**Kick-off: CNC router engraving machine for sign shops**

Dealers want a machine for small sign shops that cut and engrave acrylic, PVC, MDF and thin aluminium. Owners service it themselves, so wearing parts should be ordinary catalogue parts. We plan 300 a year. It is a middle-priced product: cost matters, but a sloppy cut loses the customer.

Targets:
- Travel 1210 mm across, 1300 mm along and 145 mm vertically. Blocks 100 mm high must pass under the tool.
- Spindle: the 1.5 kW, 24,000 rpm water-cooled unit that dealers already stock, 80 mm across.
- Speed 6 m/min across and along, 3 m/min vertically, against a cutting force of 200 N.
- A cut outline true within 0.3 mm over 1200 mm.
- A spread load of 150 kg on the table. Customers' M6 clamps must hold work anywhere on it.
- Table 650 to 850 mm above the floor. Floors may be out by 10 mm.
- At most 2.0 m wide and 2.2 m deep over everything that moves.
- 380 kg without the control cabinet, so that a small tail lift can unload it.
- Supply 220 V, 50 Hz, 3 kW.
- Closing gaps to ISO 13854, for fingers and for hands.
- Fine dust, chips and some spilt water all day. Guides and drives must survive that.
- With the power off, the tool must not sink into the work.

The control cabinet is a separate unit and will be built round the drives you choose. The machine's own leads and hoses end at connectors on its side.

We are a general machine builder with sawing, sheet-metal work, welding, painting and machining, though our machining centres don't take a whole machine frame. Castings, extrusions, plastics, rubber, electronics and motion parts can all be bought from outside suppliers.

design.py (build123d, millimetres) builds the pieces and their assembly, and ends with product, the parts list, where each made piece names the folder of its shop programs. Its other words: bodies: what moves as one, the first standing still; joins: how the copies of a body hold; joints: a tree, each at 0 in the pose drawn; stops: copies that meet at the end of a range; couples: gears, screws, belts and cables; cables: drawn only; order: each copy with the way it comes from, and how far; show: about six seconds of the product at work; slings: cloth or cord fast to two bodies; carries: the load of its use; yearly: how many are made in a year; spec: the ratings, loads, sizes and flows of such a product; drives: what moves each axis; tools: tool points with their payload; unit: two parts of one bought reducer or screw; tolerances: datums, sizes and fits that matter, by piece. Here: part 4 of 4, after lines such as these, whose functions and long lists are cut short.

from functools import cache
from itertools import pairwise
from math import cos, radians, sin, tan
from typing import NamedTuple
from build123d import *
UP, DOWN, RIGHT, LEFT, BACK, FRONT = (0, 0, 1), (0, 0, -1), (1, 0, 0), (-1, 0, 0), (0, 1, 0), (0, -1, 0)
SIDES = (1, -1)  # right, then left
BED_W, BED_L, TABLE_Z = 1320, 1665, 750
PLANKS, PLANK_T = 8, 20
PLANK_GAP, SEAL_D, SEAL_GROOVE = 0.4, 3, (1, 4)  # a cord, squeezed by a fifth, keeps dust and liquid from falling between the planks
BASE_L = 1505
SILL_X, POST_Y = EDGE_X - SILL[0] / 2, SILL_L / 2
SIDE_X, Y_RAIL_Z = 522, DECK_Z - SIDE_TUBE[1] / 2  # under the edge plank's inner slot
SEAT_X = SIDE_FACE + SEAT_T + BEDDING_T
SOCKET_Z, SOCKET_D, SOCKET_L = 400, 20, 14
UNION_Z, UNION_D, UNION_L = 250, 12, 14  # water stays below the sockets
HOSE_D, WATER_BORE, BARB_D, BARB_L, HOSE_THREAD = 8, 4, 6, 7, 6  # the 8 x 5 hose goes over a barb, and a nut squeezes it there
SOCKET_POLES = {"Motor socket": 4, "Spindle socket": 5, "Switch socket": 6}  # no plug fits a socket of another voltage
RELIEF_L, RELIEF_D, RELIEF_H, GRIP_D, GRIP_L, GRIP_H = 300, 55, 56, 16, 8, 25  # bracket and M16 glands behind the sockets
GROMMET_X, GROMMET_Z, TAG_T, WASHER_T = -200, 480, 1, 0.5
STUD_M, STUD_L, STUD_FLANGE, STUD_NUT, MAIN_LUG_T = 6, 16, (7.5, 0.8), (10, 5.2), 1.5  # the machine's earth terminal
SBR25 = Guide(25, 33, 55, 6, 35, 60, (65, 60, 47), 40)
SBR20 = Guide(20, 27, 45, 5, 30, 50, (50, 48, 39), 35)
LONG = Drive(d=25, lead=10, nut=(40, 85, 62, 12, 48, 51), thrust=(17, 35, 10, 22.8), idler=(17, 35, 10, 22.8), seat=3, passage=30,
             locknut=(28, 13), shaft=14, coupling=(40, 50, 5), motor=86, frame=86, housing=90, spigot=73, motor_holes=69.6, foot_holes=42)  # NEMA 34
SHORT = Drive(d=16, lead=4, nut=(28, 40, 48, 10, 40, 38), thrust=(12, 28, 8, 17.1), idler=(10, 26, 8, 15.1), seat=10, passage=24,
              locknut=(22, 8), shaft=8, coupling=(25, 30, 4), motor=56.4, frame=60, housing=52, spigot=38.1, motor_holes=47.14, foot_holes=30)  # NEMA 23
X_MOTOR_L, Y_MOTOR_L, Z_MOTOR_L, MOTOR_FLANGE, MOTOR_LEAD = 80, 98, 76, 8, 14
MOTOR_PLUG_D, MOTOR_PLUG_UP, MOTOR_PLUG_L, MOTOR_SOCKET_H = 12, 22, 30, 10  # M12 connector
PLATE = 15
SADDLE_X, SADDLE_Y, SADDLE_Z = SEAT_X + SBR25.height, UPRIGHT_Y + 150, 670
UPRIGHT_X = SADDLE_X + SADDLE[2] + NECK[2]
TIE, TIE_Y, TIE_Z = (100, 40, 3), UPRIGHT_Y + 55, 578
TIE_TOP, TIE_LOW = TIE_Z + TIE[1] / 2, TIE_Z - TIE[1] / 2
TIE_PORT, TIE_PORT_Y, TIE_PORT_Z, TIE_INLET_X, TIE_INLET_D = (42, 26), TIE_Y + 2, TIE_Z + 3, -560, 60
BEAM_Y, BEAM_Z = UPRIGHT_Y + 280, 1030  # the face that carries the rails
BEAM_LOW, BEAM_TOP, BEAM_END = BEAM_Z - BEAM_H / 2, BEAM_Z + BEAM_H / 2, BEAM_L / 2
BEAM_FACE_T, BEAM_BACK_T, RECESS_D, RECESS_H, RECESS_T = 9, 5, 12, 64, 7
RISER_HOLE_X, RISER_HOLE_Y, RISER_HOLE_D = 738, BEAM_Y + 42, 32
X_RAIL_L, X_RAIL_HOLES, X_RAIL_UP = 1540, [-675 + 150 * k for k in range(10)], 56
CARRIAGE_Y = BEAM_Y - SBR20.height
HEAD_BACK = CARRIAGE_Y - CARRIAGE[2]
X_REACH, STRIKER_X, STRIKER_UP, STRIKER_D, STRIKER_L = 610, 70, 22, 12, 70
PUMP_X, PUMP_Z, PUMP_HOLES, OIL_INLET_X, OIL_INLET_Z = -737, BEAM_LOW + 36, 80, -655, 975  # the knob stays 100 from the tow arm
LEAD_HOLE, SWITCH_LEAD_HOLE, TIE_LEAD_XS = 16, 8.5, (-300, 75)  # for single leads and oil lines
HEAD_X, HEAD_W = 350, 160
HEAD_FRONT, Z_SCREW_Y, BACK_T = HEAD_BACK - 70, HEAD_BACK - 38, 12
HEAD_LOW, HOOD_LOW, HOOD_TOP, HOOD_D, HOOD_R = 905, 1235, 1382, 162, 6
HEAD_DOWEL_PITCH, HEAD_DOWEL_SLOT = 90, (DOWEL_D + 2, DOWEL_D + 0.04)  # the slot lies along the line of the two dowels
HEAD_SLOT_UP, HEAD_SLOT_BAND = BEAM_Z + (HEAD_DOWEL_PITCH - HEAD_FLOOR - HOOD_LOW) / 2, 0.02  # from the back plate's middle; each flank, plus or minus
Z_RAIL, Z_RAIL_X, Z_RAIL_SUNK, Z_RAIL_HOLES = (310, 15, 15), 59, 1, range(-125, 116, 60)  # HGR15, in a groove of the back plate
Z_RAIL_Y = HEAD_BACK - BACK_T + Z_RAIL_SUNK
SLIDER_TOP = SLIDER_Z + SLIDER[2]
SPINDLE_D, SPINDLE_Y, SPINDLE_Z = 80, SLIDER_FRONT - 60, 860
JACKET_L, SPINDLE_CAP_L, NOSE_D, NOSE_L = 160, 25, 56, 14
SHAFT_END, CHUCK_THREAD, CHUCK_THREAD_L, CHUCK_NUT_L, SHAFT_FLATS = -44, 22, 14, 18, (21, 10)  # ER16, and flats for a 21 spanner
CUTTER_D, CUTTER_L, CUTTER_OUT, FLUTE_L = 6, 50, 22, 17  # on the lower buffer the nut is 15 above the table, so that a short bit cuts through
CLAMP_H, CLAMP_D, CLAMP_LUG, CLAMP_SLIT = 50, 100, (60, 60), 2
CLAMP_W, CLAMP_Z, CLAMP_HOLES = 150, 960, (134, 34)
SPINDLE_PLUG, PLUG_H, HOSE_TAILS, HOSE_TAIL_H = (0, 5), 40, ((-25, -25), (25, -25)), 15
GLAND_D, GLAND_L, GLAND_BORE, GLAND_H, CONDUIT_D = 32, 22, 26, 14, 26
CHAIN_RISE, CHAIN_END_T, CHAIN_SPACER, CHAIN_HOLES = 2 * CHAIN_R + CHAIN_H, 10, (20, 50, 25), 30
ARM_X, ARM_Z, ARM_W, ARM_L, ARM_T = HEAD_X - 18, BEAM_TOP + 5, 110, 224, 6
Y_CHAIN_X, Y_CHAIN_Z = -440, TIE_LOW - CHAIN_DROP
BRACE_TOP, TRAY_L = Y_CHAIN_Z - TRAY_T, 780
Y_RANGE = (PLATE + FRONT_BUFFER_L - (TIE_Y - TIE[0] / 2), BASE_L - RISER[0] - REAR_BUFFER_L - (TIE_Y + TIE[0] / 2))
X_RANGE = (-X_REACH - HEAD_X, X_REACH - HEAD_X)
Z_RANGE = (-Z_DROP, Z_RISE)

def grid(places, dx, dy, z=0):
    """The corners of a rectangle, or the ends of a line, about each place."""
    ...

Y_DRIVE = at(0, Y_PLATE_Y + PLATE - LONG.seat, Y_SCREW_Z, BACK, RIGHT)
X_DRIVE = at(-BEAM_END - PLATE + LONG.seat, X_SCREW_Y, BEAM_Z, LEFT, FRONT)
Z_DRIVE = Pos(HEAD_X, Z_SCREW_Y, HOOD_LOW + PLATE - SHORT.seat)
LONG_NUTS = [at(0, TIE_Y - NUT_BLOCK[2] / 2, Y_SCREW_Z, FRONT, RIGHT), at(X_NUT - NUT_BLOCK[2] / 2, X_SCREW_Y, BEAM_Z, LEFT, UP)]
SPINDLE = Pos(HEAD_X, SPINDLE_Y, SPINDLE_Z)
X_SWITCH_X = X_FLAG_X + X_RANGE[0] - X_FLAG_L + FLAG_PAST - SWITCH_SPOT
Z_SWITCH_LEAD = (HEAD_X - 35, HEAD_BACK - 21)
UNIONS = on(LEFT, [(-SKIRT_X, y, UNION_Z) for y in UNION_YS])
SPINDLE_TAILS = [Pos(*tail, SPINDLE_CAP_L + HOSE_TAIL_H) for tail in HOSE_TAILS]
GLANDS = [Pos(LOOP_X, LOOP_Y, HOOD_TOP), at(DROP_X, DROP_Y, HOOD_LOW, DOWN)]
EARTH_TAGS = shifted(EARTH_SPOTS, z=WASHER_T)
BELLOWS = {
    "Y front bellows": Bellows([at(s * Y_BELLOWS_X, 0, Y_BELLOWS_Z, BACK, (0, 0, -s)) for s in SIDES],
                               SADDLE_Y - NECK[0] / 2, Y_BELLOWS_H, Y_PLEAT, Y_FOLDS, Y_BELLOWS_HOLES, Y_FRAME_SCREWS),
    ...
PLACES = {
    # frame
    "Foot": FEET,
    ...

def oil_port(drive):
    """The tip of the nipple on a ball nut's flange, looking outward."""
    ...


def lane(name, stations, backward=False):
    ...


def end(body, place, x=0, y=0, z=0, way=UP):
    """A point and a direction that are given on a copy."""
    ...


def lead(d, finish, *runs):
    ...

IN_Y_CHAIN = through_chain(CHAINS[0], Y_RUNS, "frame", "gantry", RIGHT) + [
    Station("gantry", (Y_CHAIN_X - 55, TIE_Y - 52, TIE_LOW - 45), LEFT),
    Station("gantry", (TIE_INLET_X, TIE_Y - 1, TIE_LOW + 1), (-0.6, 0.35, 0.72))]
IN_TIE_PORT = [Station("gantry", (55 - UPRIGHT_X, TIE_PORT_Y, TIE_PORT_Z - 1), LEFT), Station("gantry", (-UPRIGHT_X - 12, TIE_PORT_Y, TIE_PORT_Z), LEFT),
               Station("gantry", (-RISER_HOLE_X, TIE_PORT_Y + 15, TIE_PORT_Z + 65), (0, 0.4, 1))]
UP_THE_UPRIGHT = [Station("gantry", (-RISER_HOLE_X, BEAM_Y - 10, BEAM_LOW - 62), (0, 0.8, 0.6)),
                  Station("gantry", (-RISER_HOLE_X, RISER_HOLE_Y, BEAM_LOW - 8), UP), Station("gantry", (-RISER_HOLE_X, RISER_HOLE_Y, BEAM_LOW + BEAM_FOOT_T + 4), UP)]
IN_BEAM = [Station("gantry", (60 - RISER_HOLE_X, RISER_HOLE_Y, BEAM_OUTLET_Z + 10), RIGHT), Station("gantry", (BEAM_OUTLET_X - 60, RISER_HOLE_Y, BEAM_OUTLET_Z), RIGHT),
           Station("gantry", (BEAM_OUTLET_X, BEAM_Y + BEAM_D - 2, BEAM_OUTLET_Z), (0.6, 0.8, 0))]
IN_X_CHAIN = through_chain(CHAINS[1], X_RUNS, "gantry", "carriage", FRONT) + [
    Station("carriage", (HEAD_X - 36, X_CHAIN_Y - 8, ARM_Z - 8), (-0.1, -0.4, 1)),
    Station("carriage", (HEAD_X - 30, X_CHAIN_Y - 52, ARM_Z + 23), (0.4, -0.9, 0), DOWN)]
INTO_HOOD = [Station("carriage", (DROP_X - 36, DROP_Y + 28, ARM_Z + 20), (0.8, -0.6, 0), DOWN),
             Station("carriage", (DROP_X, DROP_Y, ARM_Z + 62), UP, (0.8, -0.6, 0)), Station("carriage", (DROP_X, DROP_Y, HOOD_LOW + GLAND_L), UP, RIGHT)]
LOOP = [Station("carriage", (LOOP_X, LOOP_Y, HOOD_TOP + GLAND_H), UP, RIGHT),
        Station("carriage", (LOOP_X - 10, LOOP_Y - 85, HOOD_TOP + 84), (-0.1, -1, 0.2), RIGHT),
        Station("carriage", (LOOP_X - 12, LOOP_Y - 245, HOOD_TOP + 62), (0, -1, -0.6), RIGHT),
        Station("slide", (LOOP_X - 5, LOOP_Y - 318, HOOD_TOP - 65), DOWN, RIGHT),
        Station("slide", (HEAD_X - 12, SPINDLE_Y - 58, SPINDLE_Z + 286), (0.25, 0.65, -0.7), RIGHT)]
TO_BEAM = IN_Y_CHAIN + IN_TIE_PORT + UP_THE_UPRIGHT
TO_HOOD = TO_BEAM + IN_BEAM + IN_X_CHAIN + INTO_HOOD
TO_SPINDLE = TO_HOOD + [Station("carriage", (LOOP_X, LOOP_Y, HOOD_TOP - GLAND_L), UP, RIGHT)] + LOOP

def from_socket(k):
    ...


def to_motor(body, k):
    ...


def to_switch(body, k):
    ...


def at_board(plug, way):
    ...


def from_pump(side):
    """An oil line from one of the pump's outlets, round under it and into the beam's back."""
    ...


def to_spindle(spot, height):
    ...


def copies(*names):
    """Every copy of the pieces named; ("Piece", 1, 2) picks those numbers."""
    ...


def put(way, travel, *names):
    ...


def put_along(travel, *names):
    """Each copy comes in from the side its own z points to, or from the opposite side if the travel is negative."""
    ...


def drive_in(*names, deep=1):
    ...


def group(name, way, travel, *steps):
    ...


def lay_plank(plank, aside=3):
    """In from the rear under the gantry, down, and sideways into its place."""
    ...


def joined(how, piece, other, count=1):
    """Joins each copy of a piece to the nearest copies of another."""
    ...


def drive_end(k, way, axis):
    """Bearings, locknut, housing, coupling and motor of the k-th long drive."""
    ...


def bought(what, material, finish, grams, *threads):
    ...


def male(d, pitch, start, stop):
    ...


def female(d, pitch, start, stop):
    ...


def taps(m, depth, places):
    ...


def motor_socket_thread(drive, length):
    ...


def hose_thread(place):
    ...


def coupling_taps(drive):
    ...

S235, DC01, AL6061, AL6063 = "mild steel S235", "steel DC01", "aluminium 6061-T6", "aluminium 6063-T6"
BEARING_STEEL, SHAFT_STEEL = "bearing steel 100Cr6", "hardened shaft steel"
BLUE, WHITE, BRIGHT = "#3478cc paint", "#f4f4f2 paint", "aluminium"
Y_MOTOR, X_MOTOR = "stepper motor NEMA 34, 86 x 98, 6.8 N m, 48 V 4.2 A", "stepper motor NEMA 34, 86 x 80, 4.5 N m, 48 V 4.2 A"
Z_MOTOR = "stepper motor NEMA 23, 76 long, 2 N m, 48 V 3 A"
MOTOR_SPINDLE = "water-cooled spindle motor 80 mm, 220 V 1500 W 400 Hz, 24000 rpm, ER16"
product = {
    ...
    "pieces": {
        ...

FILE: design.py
        "Idler bearing inner": {"bought": "BEARING 6003"},  # the idlers are the sealed kind, 2RS
        "Idler bearing outer": {"bought": "BEARING 6003"},
        "Z idler bearing inner": {"bought": "BEARING 6000"},
        "Z idler bearing outer": {"bought": "BEARING 6000"},
        "Bearing shim": bought("shim ring DIN 988, 25 x 35 x 0.5, picked for 0.03 of nip", "steel C45", "steel", 2),
        "Z bearing shim": bought("shim ring DIN 988, 20 x 28 x 0.5, picked for 0.03 of nip", "steel C45", "steel", 1),
        "Locknut": bought("self-locking slotted locknut M17 x 1", "steel C45", "blackened steel", 35, female(LONG.thrust[0], 1, 0, LONG.locknut[1])),
        "Z locknut": bought("self-locking slotted locknut M12 x 1", "steel C45", "blackened steel", 14, female(SHORT.thrust[0], 1, 0, SHORT.locknut[1])),
        "Coupling": bought("flexible jaw coupling 40 x 50, bores 14, 17 N m", AL6061, BRIGHT, 140, *coupling_taps(LONG)),
        "Z coupling": bought("flexible jaw coupling 25 x 30, bores 8, 5 N m", AL6061, BRIGHT, 35, *coupling_taps(SHORT)),
        "Y motor stator": bought(Y_MOTOR, S235, "black paint", 2300, motor_socket_thread(LONG, Y_MOTOR_L)),
        "Y motor rotor": bought(Y_MOTOR, "steel C45", "steel", 900),
        "X motor stator": bought(X_MOTOR, S235, "black paint", 1700, motor_socket_thread(LONG, X_MOTOR_L)),
        "X motor rotor": bought(X_MOTOR, "steel C45", "steel", 700),
        "Z motor stator": bought(Z_MOTOR, S235, "black paint", 800, motor_socket_thread(SHORT, Z_MOTOR_L)),
        "Z motor rotor": bought(Z_MOTOR, "steel C45", "steel", 300),
        "Motor plug": bought("angled plug M12, T-coded, 4 poles, 63 V 12 A", "PA6", "black plastic", 12, female(MOTOR_PLUG_D, 1, 2, MOTOR_SOCKET_H)),
        "Spindle jacket": bought(MOTOR_SPINDLE, "stainless steel 304", "stainless steel", 1900),
        "Spindle stator": bought(MOTOR_SPINDLE, "copper", "copper", 1000),
        "Spindle cap": bought(MOTOR_SPINDLE, AL6061, "black paint", 330, *[hose_thread(p) for p in SPINDLE_TAILS]),
        "Spindle front bearing": bought(MOTOR_SPINDLE, BEARING_STEEL, "steel", 80),
        "Spindle rear bearing": bought(MOTOR_SPINDLE, BEARING_STEEL, "steel", 30),
        "Spindle rotor": bought(MOTOR_SPINDLE, "alloy steel 42CrMo4", "steel", 950, male(CHUCK_THREAD, 1.5, SHAFT_END, SHAFT_END + CHUCK_THREAD_L)),
        "Collet": bought("spring collet ER16, 6 mm", "spring steel", "steel", 20),
        "Collet nut": bought("collet nut ER16-A, M22 x 1.5", "alloy steel 42CrMo4", "steel", 35, female(CHUCK_THREAD, 1.5, -3, CHUCK_NUT_L - 6)),
        "Cutter": bought(f"two-flute HSS router cutter {CUTTER_D} x {FLUTE_L} x {CUTTER_L}", "tool steel O1", "steel", 10),
        "Y rear buffer": bought("rubber buffer 25 x 30 with stud M6", "rubber NR", "black rubber", 27, male(6, 1, 0, -12)),
        "Y front buffer": bought("rubber buffer 25 x 15 with stud M6", "rubber NR", "black rubber", 18, male(6, 1, 0, -12)),
        "Buffer": bought("polyurethane buffer 15 x 15, 95 Shore A, with stud M4", "TPU", "black rubber", 6, male(4, 0.7, 0, -8)),
        "Z lower buffer": bought("polyurethane buffer 25 x 20, 95 Shore A, with stud M6", "TPU", "black rubber", 21, male(6, 1, 0, -12)),
        "Home switch": bought("flat inductive proximity sensor TL-W5MC1, top-sensing 5 mm, NPN, 24 V 10 mA", "ABS", "#e0b020 plastic", 20),
        "Y drag chain": bought("drag chain 18 x 50 R55 with end brackets, 860 long", "PA6-GF30", "black plastic", 550),
        "Y chain end": bought("drag chain 18 x 50 R55 with end brackets, 860 long", "PA6-GF30", "black plastic", 40, *taps(5, CHAIN_END_T, grid([Pos()], 0, CHAIN_HOLES))),
        "X drag chain": bought("drag chain 18 x 50 R55 with end brackets, 790 long", "PA6-GF30", "black plastic", 500),
        "X chain end": bought("drag chain 18 x 50 R55 with end brackets, 790 long", "PA6-GF30", "black plastic", 40, *taps(5, CHAIN_END_T, grid([Pos()], 0, CHAIN_HOLES))),
        **{name: bought(f"pleated bellows cover {b.width} wide, {b.folds} folds {b.pleat} deep, with end frames ({name[:-8]})", "fabric", "#1e1c20 fabric",
                        b.folds * b.pleat * b.width // 560)
           for name, b in BELLOWS.items()},
        **{name: bought(f"panel socket GX20, {poles} poles, keyed, 250 V 10 A", "zinc", "chrome", 25, male(SOCKET_D, 1, 0, -SOCKET_L))
           for name, poles in SOCKET_POLES.items()},
        "Cable gland": {"bought": "GLAND M16", "finish": "black plastic"},
        "Cable gland nut": bought("gland locknut M16 x 1.5", "PA6", "black plastic", 1, female(GRIP_D, 1.5, 0, -5)),
        "Socket nut": bought("panel nut M20 x 1", "brass C360", "chrome", 4, female(SOCKET_D, 1, 0, -3)),
        "Water union": bought("bulkhead hose union M12 x 1, barbed for 8 x 5 hose", "brass C360", "brass", 30,
                              male(UNION_D, 1, 0, -UNION_L), male(UNION_D, 1, 5, UNION_L)),
        "Hose nut": bought("hose clamping nut M12 x 1, for 8 x 5 hose", "brass C360", "chrome", 7, female(UNION_D, 1, 0, -HOSE_THREAD)),
        "Union nut": bought("panel nut M12 x 1", "brass C360", "brass", 4, female(UNION_D, 1, 0, -4)),
        "Conduit gland": bought("conduit gland M32 x 1.5", "PA6", "black plastic", 14, male(GLAND_D, 1.5, 0, -GLAND_L)),
        "Gland nut": bought("gland locknut M32 x 1.5", "PA6", "black plastic", 4, female(GLAND_D, 1.5, 0, -6)),
        "Grommet": bought("cable grommet 8 in 16", "rubber EPDM", "black rubber", 2),
        "Tie grommet": bought("cable grommet 8 in 16, for a 3 mm wall", "rubber NBR", "black rubber", 2),
        "Tie inlet grommet": bought("cable grommet 52 in 60, for a 3 mm wall", "rubber NBR", "black rubber", 8),
        "Beam outlet grommet": bought("cable grommet 52 in 60, for a 5 mm wall", "rubber NBR", "black rubber", 10),
        "Plank seal": bought(f"rubber sealing cord {SEAL_D} mm, {BED_L} long", "rubber NBR", "black rubber", 15),
        "Edge strip": bought("self-adhesive rubber strip 10 x 8", "rubber EPDM", "black rubber", 70),
        "Board spacer": bought("nylon spacer 3.2 x 6 x 5", "PA6", "white plastic", 1),
        "Earth tag": bought("crimp ring terminal M4, 2.5 mm2", "copper", "zinc steel", 2),
        "Earth washer": bought("toothed lock washer DIN 6797 A M4", "spring steel", "zinc steel", 0.1),
        "Earth stud": bought(f"weld stud ISO 13918 PT M{STUD_M} x {STUD_L}, protective earth terminal", S235, "copper", 4, male(STUD_M, 1, STUD_FLANGE[1], STUD_L)),
        "Main earth lug": bought("crimp ring terminal M6, 10 mm2", "copper", "zinc steel", 6),
        "Main earth washer": bought("toothed lock washer DIN 6797 A M6", "spring steel", "zinc steel", 0.3),
        "Oil pump": bought("hand oil pump 0.15 l with two metered outlets", AL6061, "#c8b070 plastic", 380),
    },
    "bodies": {
        "frame": copies("Foot"),
        "y screw": copies("Y ball screw", ("Thrust bearing inner", 1, 2), ("Idler bearing inner", 1), ("Locknut", 1), ("Coupling", 1), ("Set screw", 1, 2), "Y motor rotor"),
        "gantry": copies(
            "Y guide block", "Saddle", "Saddle neck", "Saddle screw", "Y bellows tow screw", "Upright dowel", "Upright screw", "Right upright", "Left upright",
            "Right upright lid", "Left upright lid", "Lid screw", "Tie tube", "Tie plate", "Nut pad", "Tie screw", "Y ball nut", ("Nut block", 1),
            "Y nut block screw", ("Flange screw", *range(1, 7)), "Y chain end", ("Chain spacer", 1), "Y tow screw", "Beam", "Beam screw", "Beam dowel",
            "X rail", "X rail screw", "Motor end plate", "Idler end plate", "End screw", ("Thrust bearing outer", 3, 4), ("Idler bearing outer", 2),
            ("Drive housing", 2), ("Housing screw", 5, 6, 7, 8), "X motor stator", ("Motor screw", 5, 6, 7, 8), "Motor cover", "Motor cover cheek",
            "Motor cover screw", ("Stop block", 1, 2), ("Buffer", 1, 2), ("Stop screw", 1, 2, 3, 4), ("Home switch", 1, 2), ("Switch screw", 1, 2, 3, 4),
            "X chain tray", "X tray screw", "X drag chain", ("Chain screw", 3, 4), "Chain nut", "X left bellows", "X right bellows", "X bellows screw",
            "Junction board", "Board spacer", "Board screw", "Oil pump", "Pump screw", ("Earth tag", 2, 6), ("Earth washer", 2, 6), ("Earth screw", 2, 6),
            "Tie grommet", "Tie inlet grommet", "Beam outlet grommet", ("Bearing shim", 2), ("Motor plug", 2)),
        "x screw": copies("X ball screw", ("Thrust bearing inner", 3, 4), ("Idler bearing inner", 2), ("Locknut", 2), ("Coupling", 2), ("Set screw", 3, 4), "X motor rotor"),
        "carriage": copies(
            "X guide block", "Carriage plate", "Carriage screw", "X ball nut", ("Nut block", 2), "X nut block screw", ("Flange screw", *range(7, 13)),
            "Striker pin", "X flag", ("Flag screw", 3, 4), "X bellows tow screw", "Head dowel", "Head back plate", "Back plate screw", "Head bottom plate",
            "Head top plate", "Head plate screw", "Z rail", "Z rail screw", "Z thrust bearing outer", "Z idler bearing outer", "Z drive housing",
            "Z housing screw", "Z motor stator", "Z motor screw", ("Stop block", 3), ("Buffer", 3), "Z lower buffer", ("Stop screw", 5, 6), ("Home switch", 3),
            ("Switch screw", 5, 6), "Z upper bellows", "Z lower bellows", "Z bellows screw", "Head side", "Head side screw", "Hood", "Hood cheek",
            "Hood screw", "Conduit gland", "Gland nut", "Tow arm", "Tow arm screw", "X chain end", ("Chain spacer", 2), "X tow screw",
            "Z bearing shim", ("Motor plug", 3)),
        "z screw": copies("Z ball screw", "Z thrust bearing inner", "Z idler bearing inner", "Z locknut", "Z coupling", "Z set screw", "Z motor rotor"),
        "slide": copies("Z slider", "Z guide block", "Z block screw", "Z ball nut", "Z flange screw", "Z flag", ("Flag screw", 5, 6), "Z bellows tow screw", "Spindle clamp",
                        "Clamp screw", "Pinch screw", "Spindle jacket", "Spindle stator", "Spindle cap", "Spindle front bearing", "Spindle rear bearing",
                        ("Earth tag", 3), ("Earth washer", 3), ("Earth screw", 3), ("Hose nut", 5, 6)),
        "spindle": copies("Spindle rotor", "Collet", "Collet nut", "Cutter"),
    },
    "joins": [
        # frame, tie and covers: MIG fillets, stitched on the rail seats and on sheet
        *joined("weld", "Front leg", "Foot"), *joined("weld", "Rear leg", "Foot"), *joined("weld", "Front leg", "Leg cap"), *joined("weld", "Rear leg", "Leg cap"),
        *joined("weld", "Side sill", "Front leg"), *joined("weld", "Side sill", "Rear leg"), *joined("weld", "Side sill", "Post"),
        *[j for tube in ("Front sill", "Waist tube", "Nose tube") for j in joined("weld", tube, "Front leg", 2)],
        *[j for tube in ("Rear sill", "Rear brace") for j in joined("weld", tube, "Rear leg", 2)],
        *joined("weld", "Middle brace", "Post", 2), *joined("weld", "Riser", "Leg cap", 2), *joined("weld", "Riser cap", "Riser"), *joined("weld", "Packer", "Riser"),
        *[j for tube in ("Right side tube", "Left side tube") for other in ("Nose tube", "Packer", "Rail seat", "Tail plate") for j in joined("weld", tube, other)],
        *[j for tube in ("Right side tube", "Left side tube") for other in ("Front bearer", "Bearer", "Drive bearer", "Rear bearer") for j in joined("weld", other, tube)],
        *joined("weld", "Front leg", "Skirt lug", 2), *joined("weld", "Post", "Skirt lug", 4), *joined("weld", "Rear leg", "Skirt lug", 2),
        *joined("weld", "Corner lug", "Front leg"), *joined("glue", "Corner strap", "Corner cover"),
        *joined("weld", ("Outrigger", 1, 2, 3, 4, 5), "Right side tube"), *joined("weld", ("Outrigger", 6, 7, 8, 9, 10), "Left side tube"),
        *joined("weld", "Front hard stop", "Waist tube"), *joined("weld", "Rear hard stop", "Riser"), *joined("weld", "Earth stud", "Post"),
        *joined("weld", "Levelling lug", "Foot"), *joined("weld", "Relief bracket", "Socket skirt"),
        *joined("weld", "Tie plate", "Tie tube"), *joined("weld", "Nut pad", "Tie tube"),
        *joined("weld", "Motor cover cheek", "Motor cover"), *joined("weld", "Hood cheek", "Hood"),
        *joined("press", "Upright dowel", "Saddle"), *joined("press", "Head dowel", "Carriage plate"), *joined("press", "Striker pin", "Carriage plate"),
        *joined("press", ("Beam dowel", 1), "Right upright"), *joined("press", ("Beam dowel", 2), "Left upright"),
        *joined("glue", "Rail bedding", "Rail seat"), *joined("glue", "Riser", "Drive plate bedding"), *joined("glue", "Drive bearer", "Drive plate bedding"),
        # the idler journals are bought ground k5, up to 0.02 tight, and are drawn at their nominal size
        ["Idler bearing inner-1", "Y ball screw-1", "press"], ["Idler bearing inner-2", "X ball screw-1", "press"], ["Z idler bearing inner-1", "Z ball screw-1", "press"],
        ["Spindle clamp-1", "Spindle jacket-1", "clamp"],
        ["Collet-1", "Cutter-1", "clamp"],  # a spring collet, which its nut closes by driving it into the spindle's taper
        ["Edge strip-1", "Fascia-1", "glue"],
        *[[cord, plank, "glue"] for cord, plank in zip(copies("Plank seal"), copies(("Edge plank", 2), "Table plank"))],  # tacked in its groove before the next plank is laid
    ],
    "joints": [
        {"name": "y", "type": "slide", "on": "frame", "moves": "gantry", "at": [SEAT_X + SBR25.centre, SADDLE_Y, Y_RAIL_Z], "axis": BACK, "range": Y_RANGE},
        {"name": "x", "type": "slide", "on": "gantry", "moves": "carriage", "at": [HEAD_X, BEAM_Y - SBR20.centre, BEAM_Z + X_RAIL_UP], "axis": RIGHT, "range": X_RANGE},
        {"name": "z", "type": "slide", "on": "carriage", "moves": "slide", "at": [HEAD_X + Z_RAIL_X, Z_RAIL_Y - Z_RAIL[2] / 2, SLIDER_TOP], "axis": UP, "range": Z_RANGE},
        {"name": "spindle", "type": "hinge", "on": "slide", "moves": "spindle", "at": list(SPINDLE.position), "axis": DOWN},
        {"name": "y screw", "type": "hinge", "on": "frame", "moves": "y screw", "at": list(Y_DRIVE.position), "axis": BACK},
        {"name": "x screw", "type": "hinge", "on": "gantry", "moves": "x screw", "at": list(X_DRIVE.position), "axis": RIGHT},
        {"name": "z screw", "type": "hinge", "on": "carriage", "moves": "z screw", "at": list(Z_DRIVE.position), "axis": UP},
    ],
    "couples": [{"follows": f"{axis.lower()} screw", "drive": axis.lower(), "ratio": -360 / drive.lead, "between": [f"{axis} ball screw-1", f"{axis} ball nut-1"], "unit": True}
                for axis, drive in (("Y", LONG), ("X", LONG), ("Z", SHORT))],
    "stops": [
        {"joint": "y", "at": Y_RANGE[0], "between": ["Tie tube-1", "Y front buffer-1"]}, {"joint": "y", "at": Y_RANGE[1], "between": ["Tie tube-1", "Y rear buffer-1"]},
        {"joint": "x", "at": X_RANGE[0], "between": ["Striker pin-2", "Buffer-2"]}, {"joint": "x", "at": X_RANGE[1], "between": ["Striker pin-1", "Buffer-1"]},
        {"joint": "z", "at": Z_RANGE[0], "between": ["Z slider-1", "Z lower buffer-1"]}, {"joint": "z", "at": Z_RANGE[1], "between": ["Z slider-1", "Buffer-3"]},
    ],
    # The steppers turn their screws directly; at full speed (600, 600 and 750 rpm) they give 2, 2 and 0.65 N m, and from rest 0.7 of their holding torque.
    "drives": [
        {"joint": "y", "by": ["Y motor stator-1", "Y motor rotor-1"], "rated": 1100, "peak": 2600, "speed": 100},
        {"joint": "x", "by": ["X motor stator-1", "X motor rotor-1"], "rated": 1100, "peak": 1750, "speed": 100},
        {"joint": "z", "by": ["Z motor stator-1", "Z motor rotor-1"], "rated": 900, "peak": 1950, "speed": 50},
        {"joint": "spindle", "by": ["Spindle stator-1", "Spindle rotor-1"], "rated": 0.6, "peak": 0.9, "speed": 24000 * 6},
    ],
    "tools": [{"on": "Cutter-1", "at": list(PLACES["Cutter"][0].position), "payload_kg": 0.2}],
    # the bellows are stiffened cloth that folds on its pleats; the buffers end the travel before they are taut or packed
    "slings": [[copy, fixed, moving] for axis, fixed, moving in (("Y", "frame", "gantry"), ("X", "gantry", "carriage"), ("Z", "carriage", "slide"))
               for copy in copies(*[name for name in BELLOWS if name[0] == axis])],
    # Supplies, all from the cabinet (220 V 50 Hz, 16 A breaker). Its latching stop button drops the contactor that feeds inverter and 48 V supply.
    #   inverter, 3 x 220 V 400 Hz 7 A    spindle, 6 A           Spindle socket-1, 4 x 1.0 mm2 screened; the fourth core earths the spindle, the fifth pole takes the screen
    #   48 V 12.5 A, Y driver 6 A peak    Y motor, 4.2 A         Motor socket-1, 4 x 0.75 mm2
    #                X driver 6 A peak    X motor, 4.2 A         Motor socket-2, 4 x 0.75 mm2
    #                Z driver 4.2 A peak  Z motor, 3 A           Motor socket-3, 4 x 0.75 mm2
    #   24 V 1 A                          junction board, 50 mA  Switch socket-1, 5 x 0.25 mm2: supply, and home inputs X, Y and Z of the motion card
    #   junction board, fused 0.2 A       three home switches    3 x 0.25 mm2 each
    #   protective earth                  frame                  the cabinet's fixed 10 mm2 lead, crimped in Main earth lug-1 on Earth stud-1; it passes no plug
    #                                     skirt, gantry, clamp   2.5 mm2 each: frame to socket skirt, frame to gantry, gantry to spindle clamp
    # The Y switch also stops the rear end of the travel. The inverter trips on spindle overload. There are no brakes, encoders or fans:
    # without power the slide's 85 N put 0.045 N m on the 4 mm lead, and the motor's detent (0.065) and the nipped bearings (0.02) should hold it at rest.
    # They can't stop it in a plunge: the power-off brake for that is still missing.
    # Cooling water comes through the two unions from a tank by the cabinet, whose flow switch lies in the inverter's enable line.
    # Hoses and leads are tied to both end brackets of each chain.
    "cables": [
        lead(7, "black rubber", from_socket(0), [("frame", (GROMMET_X, POST_Y, BRACE_TOP + 5), BACK), ("frame", (GROMMET_X, BASE_L - 20, GROMMET_Z), BACK),
                                                 ("frame", (GROMMET_X, BASE_L + 20, GROMMET_Z), BACK)], to_motor("frame", 0)),
        lead(7, "black rubber", from_socket(4), lane("X motor", TO_BEAM),
             [("gantry", (5 - BEAM_END, RISER_HOLE_Y + 5, BEAM_Z), LEFT)], to_motor("gantry", 1)),
        lead(7, "black rubber", from_socket(3), lane("Z motor", TO_HOOD), to_motor("carriage", 2)),
        lead(9, "black rubber", from_socket(2), lane("spindle", TO_SPINDLE), to_spindle(SPINDLE_PLUG, PLUG_H)),
        *[lead(HOSE_D, "#d8402c plastic", end("frame", union, z=-UNION_L - BARB_L, way=DOWN), end("frame", union, z=-60, way=DOWN),
               lane(name, TO_SPINDLE), to_spindle(tail, HOSE_TAIL_H + BARB_L))
          for union, name, tail in zip(UNIONS[::-1], ("water in", "water out"), HOSE_TAILS)],
        lead(5, "grey plastic", from_socket(1), lane("switch", IN_Y_CHAIN + IN_TIE_PORT), at_board("cabinet", DOWN)),
        lead(4, "grey plastic", at_board("Y", UP), lane("second switch", IN_TIE_PORT, backward=True),
             [("gantry", (TIE_LEAD_XS[0] - 20, TIE_Y, TIE_Z - 3), RIGHT), ("gantry", (TIE_LEAD_XS[0], TIE_Y, TIE_TOP), UP),
              ("gantry", (TIE_LEAD_XS[0] + 16, TIE_Y + 7, TIE_TOP + 14), (0.9, 0.4, 0))], to_switch("gantry", 0)),
        lead(4, "grey plastic", at_board("X", UP), lane("second switch", UP_THE_UPRIGHT),
             [("gantry", (X_SWITCH_X - 35, BEAM_Y + RECESS_D + RECESS_T, BEAM_Z - STRIKER_UP), FRONT)], to_switch("gantry", 1)),
        lead(4, "grey plastic", at_board("Z", UP), lane("switch", UP_THE_UPRIGHT + IN_BEAM + IN_X_CHAIN + INTO_HOOD),
             [("carriage", (HEAD_X - 10, HEAD_BACK + 12, HOOD_LOW + 50), LEFT), ("carriage", (*Z_SWITCH_LEAD, HOOD_LOW + PLATE + 4), DOWN),
              ("carriage", (*Z_SWITCH_LEAD, HOOD_LOW), DOWN)], to_switch("carriage", 2)),
        lead(3, "#7cb030 plastic", end("frame", EARTH_TAGS[3], 17, 0, 3, RIGHT), [("frame", (Y_CHAIN_X, POST_Y - 110, BRACE_TOP + 50), RIGHT)],
             end("frame", EARTH_TAGS[4], 17, 0, 3, LEFT)),
        lead(3, "#7cb030 plastic", end("frame", EARTH_TAGS[0], 17, 0, 3, RIGHT), [("frame", (Y_CHAIN_X + 52, POST_Y - 48, BRACE_TOP + 10), LEFT)],
             lane("spare", IN_Y_CHAIN + IN_TIE_PORT[:2]), [("gantry", (-UPRIGHT_X - 28, TIE_PORT_Y + 20, TIE_PORT_Z + 22), (0, 0.8, 0.6))],
             end("gantry", EARTH_TAGS[1], 17, 0, 3, LEFT)),
        lead(3, "#7cb030 plastic", end("gantry", EARTH_TAGS[5], 17, 0, 3, RIGHT), [("gantry", (-UPRIGHT_X - 56, SADDLE_Y + 10, Y_RAIL_Z + 50), (-0.2, 0.4, 1))],
             lane("spare", UP_THE_UPRIGHT), lane("earth", TO_SPINDLE[len(TO_BEAM):]),
             [("slide", (HEAD_X - 66, SPINDLE_Y + 30, CLAMP_Z + CLAMP_H + 30), DOWN)], end("slide", EARTH_TAGS[2], 17, 0, 3, LEFT)),
        lead(4, "#d8c890 plastic", from_pump(-1), [("gantry", (OIL_INLET_X - 40, RISER_HOLE_Y + 8, OIL_INLET_Z), LEFT)],
             lane("oil", IN_TIE_PORT + UP_THE_UPRIGHT, backward=True),
             [("gantry", (Y_CHAIN_X, TIE_Y - 15, TIE_Z), RIGHT), ("gantry", (TIE_LEAD_XS[1] - 20, TIE_Y, TIE_Z - 3), RIGHT), ("gantry", (TIE_LEAD_XS[1], TIE_Y, TIE_TOP), UP)],
             end("gantry", LONG_NUTS[0] * oil_port(LONG), way=DOWN)),
        lead(4, "#d8c890 plastic", from_pump(1), [("gantry", (OIL_INLET_X + 30, RISER_HOLE_Y + 3, OIL_INLET_Z), RIGHT)],
             lane("spare", IN_BEAM[1:] + IN_X_CHAIN),
             [("carriage", (HEAD_X, HEAD_BACK + 24, ARM_Z + 12), FRONT), ("carriage", (HEAD_X, HEAD_BACK + 3, BEAM_TOP - 2), DOWN),
              ("carriage", (HEAD_X - 6, CARRIAGE_Y + 3, BEAM_Z + 62), (-0.4, 0.5, -0.8))], end("carriage", LONG_NUTS[1] * oil_port(LONG), way=DOWN)),
        lead(CONDUIT_D, "black plastic", [s[:3] for s in LOOP]),
        lead(CONDUIT_D, "black plastic", [s[:3] for s in INTO_HOOD[:2]], end("carriage", GLANDS[1], z=GLAND_H, way=DOWN)),
    ],
    # Set screws, buffers and the screws of guides, drives, gantry and head go in with medium threadlocker.
    # Leads, hoses and oil lines are drawn in before lids, hood, covers and skirts close their way.
    "order": [
        # the frame, welded in its jig
        *put(UP, 50, ("Front leg", 1)), *put(BACK, 50, ("Side sill", 1)), *put(UP, 50, ("Post", 1)), *put(RIGHT, 100, ("Side sill", 3)), *put(BACK, 50, ("Rear leg", 1)),
        *put(LEFT, 50, "Front sill", "Rear sill", "Waist tube", "Nose tube", "Middle brace", "Rear brace"),
        *put(LEFT, 50, ("Front leg", 2), ("Post", 2), ("Rear leg", 2)), *put(LEFT, 100, ("Side sill", 2, 4)),
        *put(DOWN, 50, "Foot"), *put(DOWN, 50, "Levelling lug"), *put(UP, 20, "Leg cap"), *put(UP, 50, "Riser"), *put_along(20, "Riser cap"), *put(UP, 20, "Packer"),
        *put(UP, 150, "Right side tube", "Left side tube"), *put(UP, 60, "Front bearer", "Bearer", "Drive bearer", "Rear bearer"),
        *put(UP, 30, "Outrigger", "Front hard stop"), *put(FRONT, 20, "Rear hard stop"),
        *put_along(30, "Rail seat", "Tail plate", "Skirt lug", "Earth stud"), *put(FRONT, 20, "Corner lug"),
        *put(DOWN, 70, "Levelling pad"), *put(UP, 40, "Levelling nut"),
        # tie and Y guides
        *put(UP, 40, "Y chain tray"), *drive_in("Y tray screw"),
        {"put": copies("Y drag chain", "Y chain end"), "path": [[0, 0, 30], [200, 100, 0], [0, 0, -200]]}, *drive_in(("Chain screw", 1, 2)),
        *put(UP, 20, ("Earth washer", 1, 5)), *put(UP, 20, ("Earth tag", 1, 5)), *drive_in(("Earth screw", 1, 5)),
        *put(LEFT, 20, ("Main earth nut", 1)), *put(LEFT, 20, "Main earth lug"), *put(LEFT, 20, "Main earth washer"), *put(LEFT, 20, ("Main earth nut", 2)),
        *group("tie", RIGHT, 1400, put(UP, 10, "Tie tube"), put(UP, 20, "Nut pad"), put(RIGHT, 20, ("Tie plate", 1)), put(LEFT, 20, ("Tie plate", 2)),
               put(UP, 15, "Tie grommet"), put(DOWN, 15, "Tie inlet grommet")),
        *put(RIGHT, 130, ("Bellows shelf", 1)), *put(LEFT, 130, ("Bellows shelf", 2)), *drive_in("Shelf screw"), *put_along(130, "Rail bedding"),
        *[step for k, way in ((1, RIGHT), (2, LEFT)) for step in group(
            f"y rail {k}", way, 130, put(UP, 10, ("Y rail", k)), put(BACK, 865, ("Y guide block", 3 * k - 2)), put(BACK, 865, ("Y guide block", 3 * k - 1)),
            put(FRONT, 750, ("Y guide block", 3 * k)))],
        *drive_in("Y rail screw"), *put_along(60, "Saddle"), *drive_in("Saddle screw"), *put_along(60, "Upright dowel"), *put_along(60, "Saddle neck"),
        *put_along(40, "Right upright", "Left upright"), *drive_in("Upright screw", "Tie screw"), *put(FRONT, 80, ("Chain spacer", 1)), *drive_in("Y tow screw", deep=45),
        # Y drive
        *put(BACK, 30, "Y idler plate"), *put(BACK, 10, ("Plate washer", 9, 10, 11, 12)), *drive_in("Y idler plate screw"), *put_along(20, "Y front buffer", "Y rear buffer"),
        *group("y screw", BACK, 1700, put(UP, 10, "Y ball screw", "Y ball nut"), put(BACK, 950, ("Nut block", 1)), drive_in(("Flange screw", *range(1, 7))),
               put(FRONT, 20, ("Idler bearing inner", 1), ("Idler bearing outer", 1))),
        *drive_in("Y nut block screw", deep=130), {"put": copies("Drive plate bedding"), "path": [[0, 80, 0], [0, 0, -200], [0, 150, 0]]},
        {"put": ["Y drive plate-1"], "path": [[0, 78, 0], [0, 0, -200], [0, 150, 0]]}, *put(BACK, 10, ("Plate washer", *range(1, 9))),
        *drive_in("Y drive plate screw"), *drive_end(1, BACK, "Y"),
        *put(BACK, 60, "Y motor guard"), *drive_in("Guard screw"),
        # beam and X drive
        *put(UP, 20, "Beam dowel"), *put(UP, 50, "Beam"), *put(BACK, 15, "Beam outlet grommet"),
        *[{"put": copies(("Beam screw", *four)), "path": [[0, 0, -26], [s * 90, 0, 0]]} for s, four in zip(SIDES, ((1, 2, 3, 4), (5, 6, 7, 8)))],
        *[step for k in (1, 2) for step in group(
            f"x rail {k}", FRONT, 90, put(UP, 10, ("X rail", k)), put(RIGHT, 400, ("X guide block", 2 * k - 1)), put(LEFT, 1100, ("X guide block", 2 * k)))],
        *drive_in("X rail screw"), *put_along(80, ("Stop block", 1, 2), ("Home switch", 1, 2)), *drive_in(("Stop screw", 1, 2, 3, 4), ("Switch screw", 1, 2, 3, 4)),
        *put_along(15, ("Buffer", 1, 2)),
        *group("x screw", FRONT, 120, put(UP, 10, "X ball screw", "X ball nut"), put(RIGHT, 500, ("Nut block", 2)), drive_in(("Flange screw", *range(7, 13))),
               put(RIGHT, 20, ("Idler bearing inner", 2), ("Idler bearing outer", 2))),
        *put(RIGHT, 30, "Idler end plate"), *put(LEFT, 90, "Motor end plate"), *drive_in("End screw"), *drive_end(2, LEFT, "X"),
        *group("carriage", FRONT, 90, put(UP, 10, "Carriage plate"), put(BACK, 30, "Striker pin", "X flag"), drive_in(("Flag screw", 3, 4)), put(FRONT, 20, "Head dowel")),
        *drive_in("Carriage screw", "X nut block screw"),
        # head and Z drive
        *put(FRONT, 30, "Head back plate"), *drive_in("Back plate screw"), *put(FRONT, 30, "Z rail"), *drive_in("Z rail screw", deep=7),
        *put(UP, 260, ("Z guide block", 1, 2)), *put(UP, 180, ("Z guide block", 3, 4)), *put(FRONT, 30, ("Stop block", 3), ("Home switch", 3)),
        *drive_in(("Stop screw", 5, 6), ("Switch screw", 5, 6)), *put_along(15, ("Buffer", 3)),
        *group("slider", FRONT, 100, put(UP, 10, "Z slider"), put(UP, 70, "Z flag"), drive_in(("Flag screw", 5, 6)),
               put(UP, 160, "Z ball screw", "Z ball nut"), drive_in("Z flange screw"), put(DOWN, 20, "Z idler bearing inner", "Z idler bearing outer")),
        *drive_in("Z block screw", deep=35), *put(DOWN, 90, "Z lower bellows"), *drive_in(("Z bellows tow screw", 3, 4)),
        *group("head floor", DOWN, 40, put(UP, 10, "Head bottom plate"), put(UP, 15, "Z lower buffer")), *put(UP, 60, "Head top plate"), *drive_in("Head plate screw"),
        *put(UP, 50, ("Z thrust bearing inner", 1), ("Z thrust bearing outer", 1)), *put(UP, 50, ("Z thrust bearing inner", 2), ("Z thrust bearing outer", 2)),
        *put(UP, 40, "Z bearing shim"), *put(UP, 40, "Z locknut"), *put(UP, 50, "Z drive housing"), *drive_in("Z housing screw"), *put(UP, 50, "Z coupling"),
        *put(UP, 40, "Z motor stator", "Z motor rotor"), *drive_in("Z motor screw"), *put_along(30, "Z set screw", ("Motor plug", 3)),
        # chain, board and oil pump
        *put(BACK, 30, "X chain tray", "Oil pump"), *drive_in("X tray screw", "Pump screw"), *put(UP, 60, "X drag chain", "X chain end"),
        *drive_in(("Chain screw", 3, 4)), *put(DOWN, 15, "Chain nut"), *put(UP, 20, ("Chain spacer", 2)), *put(UP, 30, "Tow arm"), *drive_in("Tow arm screw", "X tow screw"),
        *put(DOWN, 30, ("Conduit gland", 2)), *put(UP, 15, ("Gland nut", 2)),

        *[{"put": [flag], "path": [[0, 0, -10], [0, s * 80, 0], [0, 0, 200]]} for flag, s in zip(copies("Y flag"), SIDES)], {"put": copies(("Flag screw", 1, 2)), "path": [[0, 0, -20], [0, -250, 0]]}, *drive_in(("Flag screw", 7, 8)),
        *put(LEFT, 120, "Board spacer", ("Earth washer", 2, 6)), *put(LEFT, 120, "Junction board", ("Earth tag", 2, 6)), *drive_in("Board screw", ("Earth screw", 2, 6)),
        # bellows
        *put(UP, 140, "Y front bellows", "Y rear bellows"),
        *put(FRONT, 40, "X left bellows", "X right bellows", "Z upper bellows"),
        *drive_in(*[f"{axis} bellows {kind}" for axis in "YX" for kind in ("screw", "tow screw")], "Z bellows screw", ("Z bellows tow screw", 1, 2)),
        # spindle
        *put(FRONT, 30, "Spindle clamp"), *drive_in("Clamp screw"),
        *put(UP, 20, ("Earth washer", 3)), *put(UP, 20, ("Earth tag", 3)), *drive_in(("Earth screw", 3)),
        *put(UP, 190, "Spindle jacket", "Spindle stator", "Spindle cap", "Spindle front bearing", "Spindle rear bearing", "Spindle rotor"), *drive_in("Pinch screw"),
        *put(DOWN, 30, "Collet"), *put(DOWN, 25, "Collet nut"), *put(DOWN, 30, "Cutter"), *put(UP, 15, ("Hose nut", 5, 6)),
        # covers, table and skirts
        *put(RIGHT, 20, ("Head side", 1)), *put(LEFT, 20, ("Head side", 2)), *drive_in("Head side screw"),
        *group("hood", UP, 160, put(UP, 10, "Hood"), put(RIGHT, 20, ("Hood cheek", 1)), put(LEFT, 20, ("Hood cheek", 2)),
               put(UP, 30, ("Conduit gland", 1)), put(DOWN, 30, ("Gland nut", 1))), *drive_in("Hood screw"),
        *group("motor cover", LEFT, 210, put(UP, 10, "Motor cover"), put(FRONT, 20, ("Motor cover cheek", 1)), put(BACK, 20, ("Motor cover cheek", 2))),
        *drive_in("Motor cover screw"), *put_along(30, "Right upright lid", "Left upright lid"), *drive_in("Lid screw"),
        *[step for k in (1, 2) for step in group(f"corner {k}", FRONT, 50, put(UP, 10, ("Corner cover", k)), put(BACK, 40, ("Corner strap", 2 * k - 1, 2 * k)))],
        *drive_in("Corner screw", deep=100), *put(FRONT, 150, "Fascia"), *drive_in("Fascia screw"), *put(DOWN, 20, "Edge strip"),
        *lay_plank(("Edge plank", 2), aside=-3), *[step for k in range(1, PLANKS - 1) for step in put(RIGHT, 10, ("Plank seal", k)) + lay_plank(("Table plank", k))],
        *put(RIGHT, 10, ("Plank seal", PLANKS - 1)), *lay_plank(("Edge plank", 1)),
        *drive_in("Plank screw", deep=25), *put(UP, 20, "Table trim"), *drive_in("Trim screw"),
        *group("socket skirt", LEFT, 100, put(UP, 10, "Socket skirt"), put(RIGHT, 20, "Relief bracket"), put(LEFT, 30, *SOCKET_POLES, "Water union"),
               put(RIGHT, 30, "Union nut"), [{"put": copies("Socket nut"), "path": [[18, 0, 0], [0, 0, -60]]}],
               put(RIGHT, 20, "Cable gland", ("Earth washer", 4)), put(RIGHT, 20, ("Earth tag", 4)), drive_in(("Earth screw", 4)),
               [{"put": copies("Cable gland nut", "Earth nut"), "path": [[-10, 0, 0], [0, 0, -60]]}],
               put(DOWN, 70, "Terminal cover"), drive_in("Terminal cover screw"), put_along(15, ("Hose nut", 1, 2, 3, 4))),
        *put(RIGHT, 30, ("Skirt", 1, 2)), *put(LEFT, 30, ("Skirt", 3)), *drive_in("Skirt screw"),
        *put(BACK, 30, "Rear panel"), *put(BACK, 15, "Grommet"), *drive_in("Rear panel screw"),
    ],
    "show": [
        {"move": {"z": 80, "spindle": 720}, "seconds": 0.6},
        {"move": {"x": 150, "y": -400, "spindle": 2160}, "seconds": 1},
        {"move": {"z": TABLE_Z + 1 - PLACES["Cutter"][0].position.Z, "spindle": 2880}, "seconds": 0.6},
        {"move": {"x": -650, "spindle": 5040}, "seconds": 1.3},
        {"move": {"y": 300, "spindle": 7200}, "seconds": 1.2},
        {"move": {"x": 150, "spindle": 9360}, "seconds": 1.3},
        {"move": {"y": -400, "spindle": 11520}, "seconds": 1.2},
        {"move": {"z": 80, "spindle": 12240}, "seconds": 0.6},
    ],
    "carries": [{"on": copies("Table plank", "Edge plank"), "newtons": 1500}],
    # the slot's flanks are finished in the set-up that reams the lower dowel's hole, and are measured from that hole
    "tolerances": {"Head back plate": {
        "general": "ISO 2768-mK",
        "datums": [[HEAD_W / 4, 0, 0], [0, HEAD_SLOT_UP - HEAD_DOWEL_PITCH, BACK_T / 2], [HEAD_W / 2, HEAD_DOWEL_PITCH / 2, BACK_T / 2]],
        "features": [{"at": [s * HEAD_DOWEL_SLOT[1] / 2, HEAD_SLOT_UP, BACK_T / 2], "place": HEAD_SLOT_BAND} for s in SIDES]}},
    "spec": {
        "grams": 380000,
        "volts": 220, "watts": 3000,
        "flows": [{"of": "water", "bar": 0.5, "bore": 2.5,
                   **{mouth: list((PLACES["Spindle cap"][0] * Pos(*tail, SPINDLE_CAP_L)).position) for mouth, tail in zip(("in", "out"), HOSE_TAILS)}}],
        "loads": [{"on": "Collet nut-1", "newtons": 200, "way": RIGHT}],
    },
}
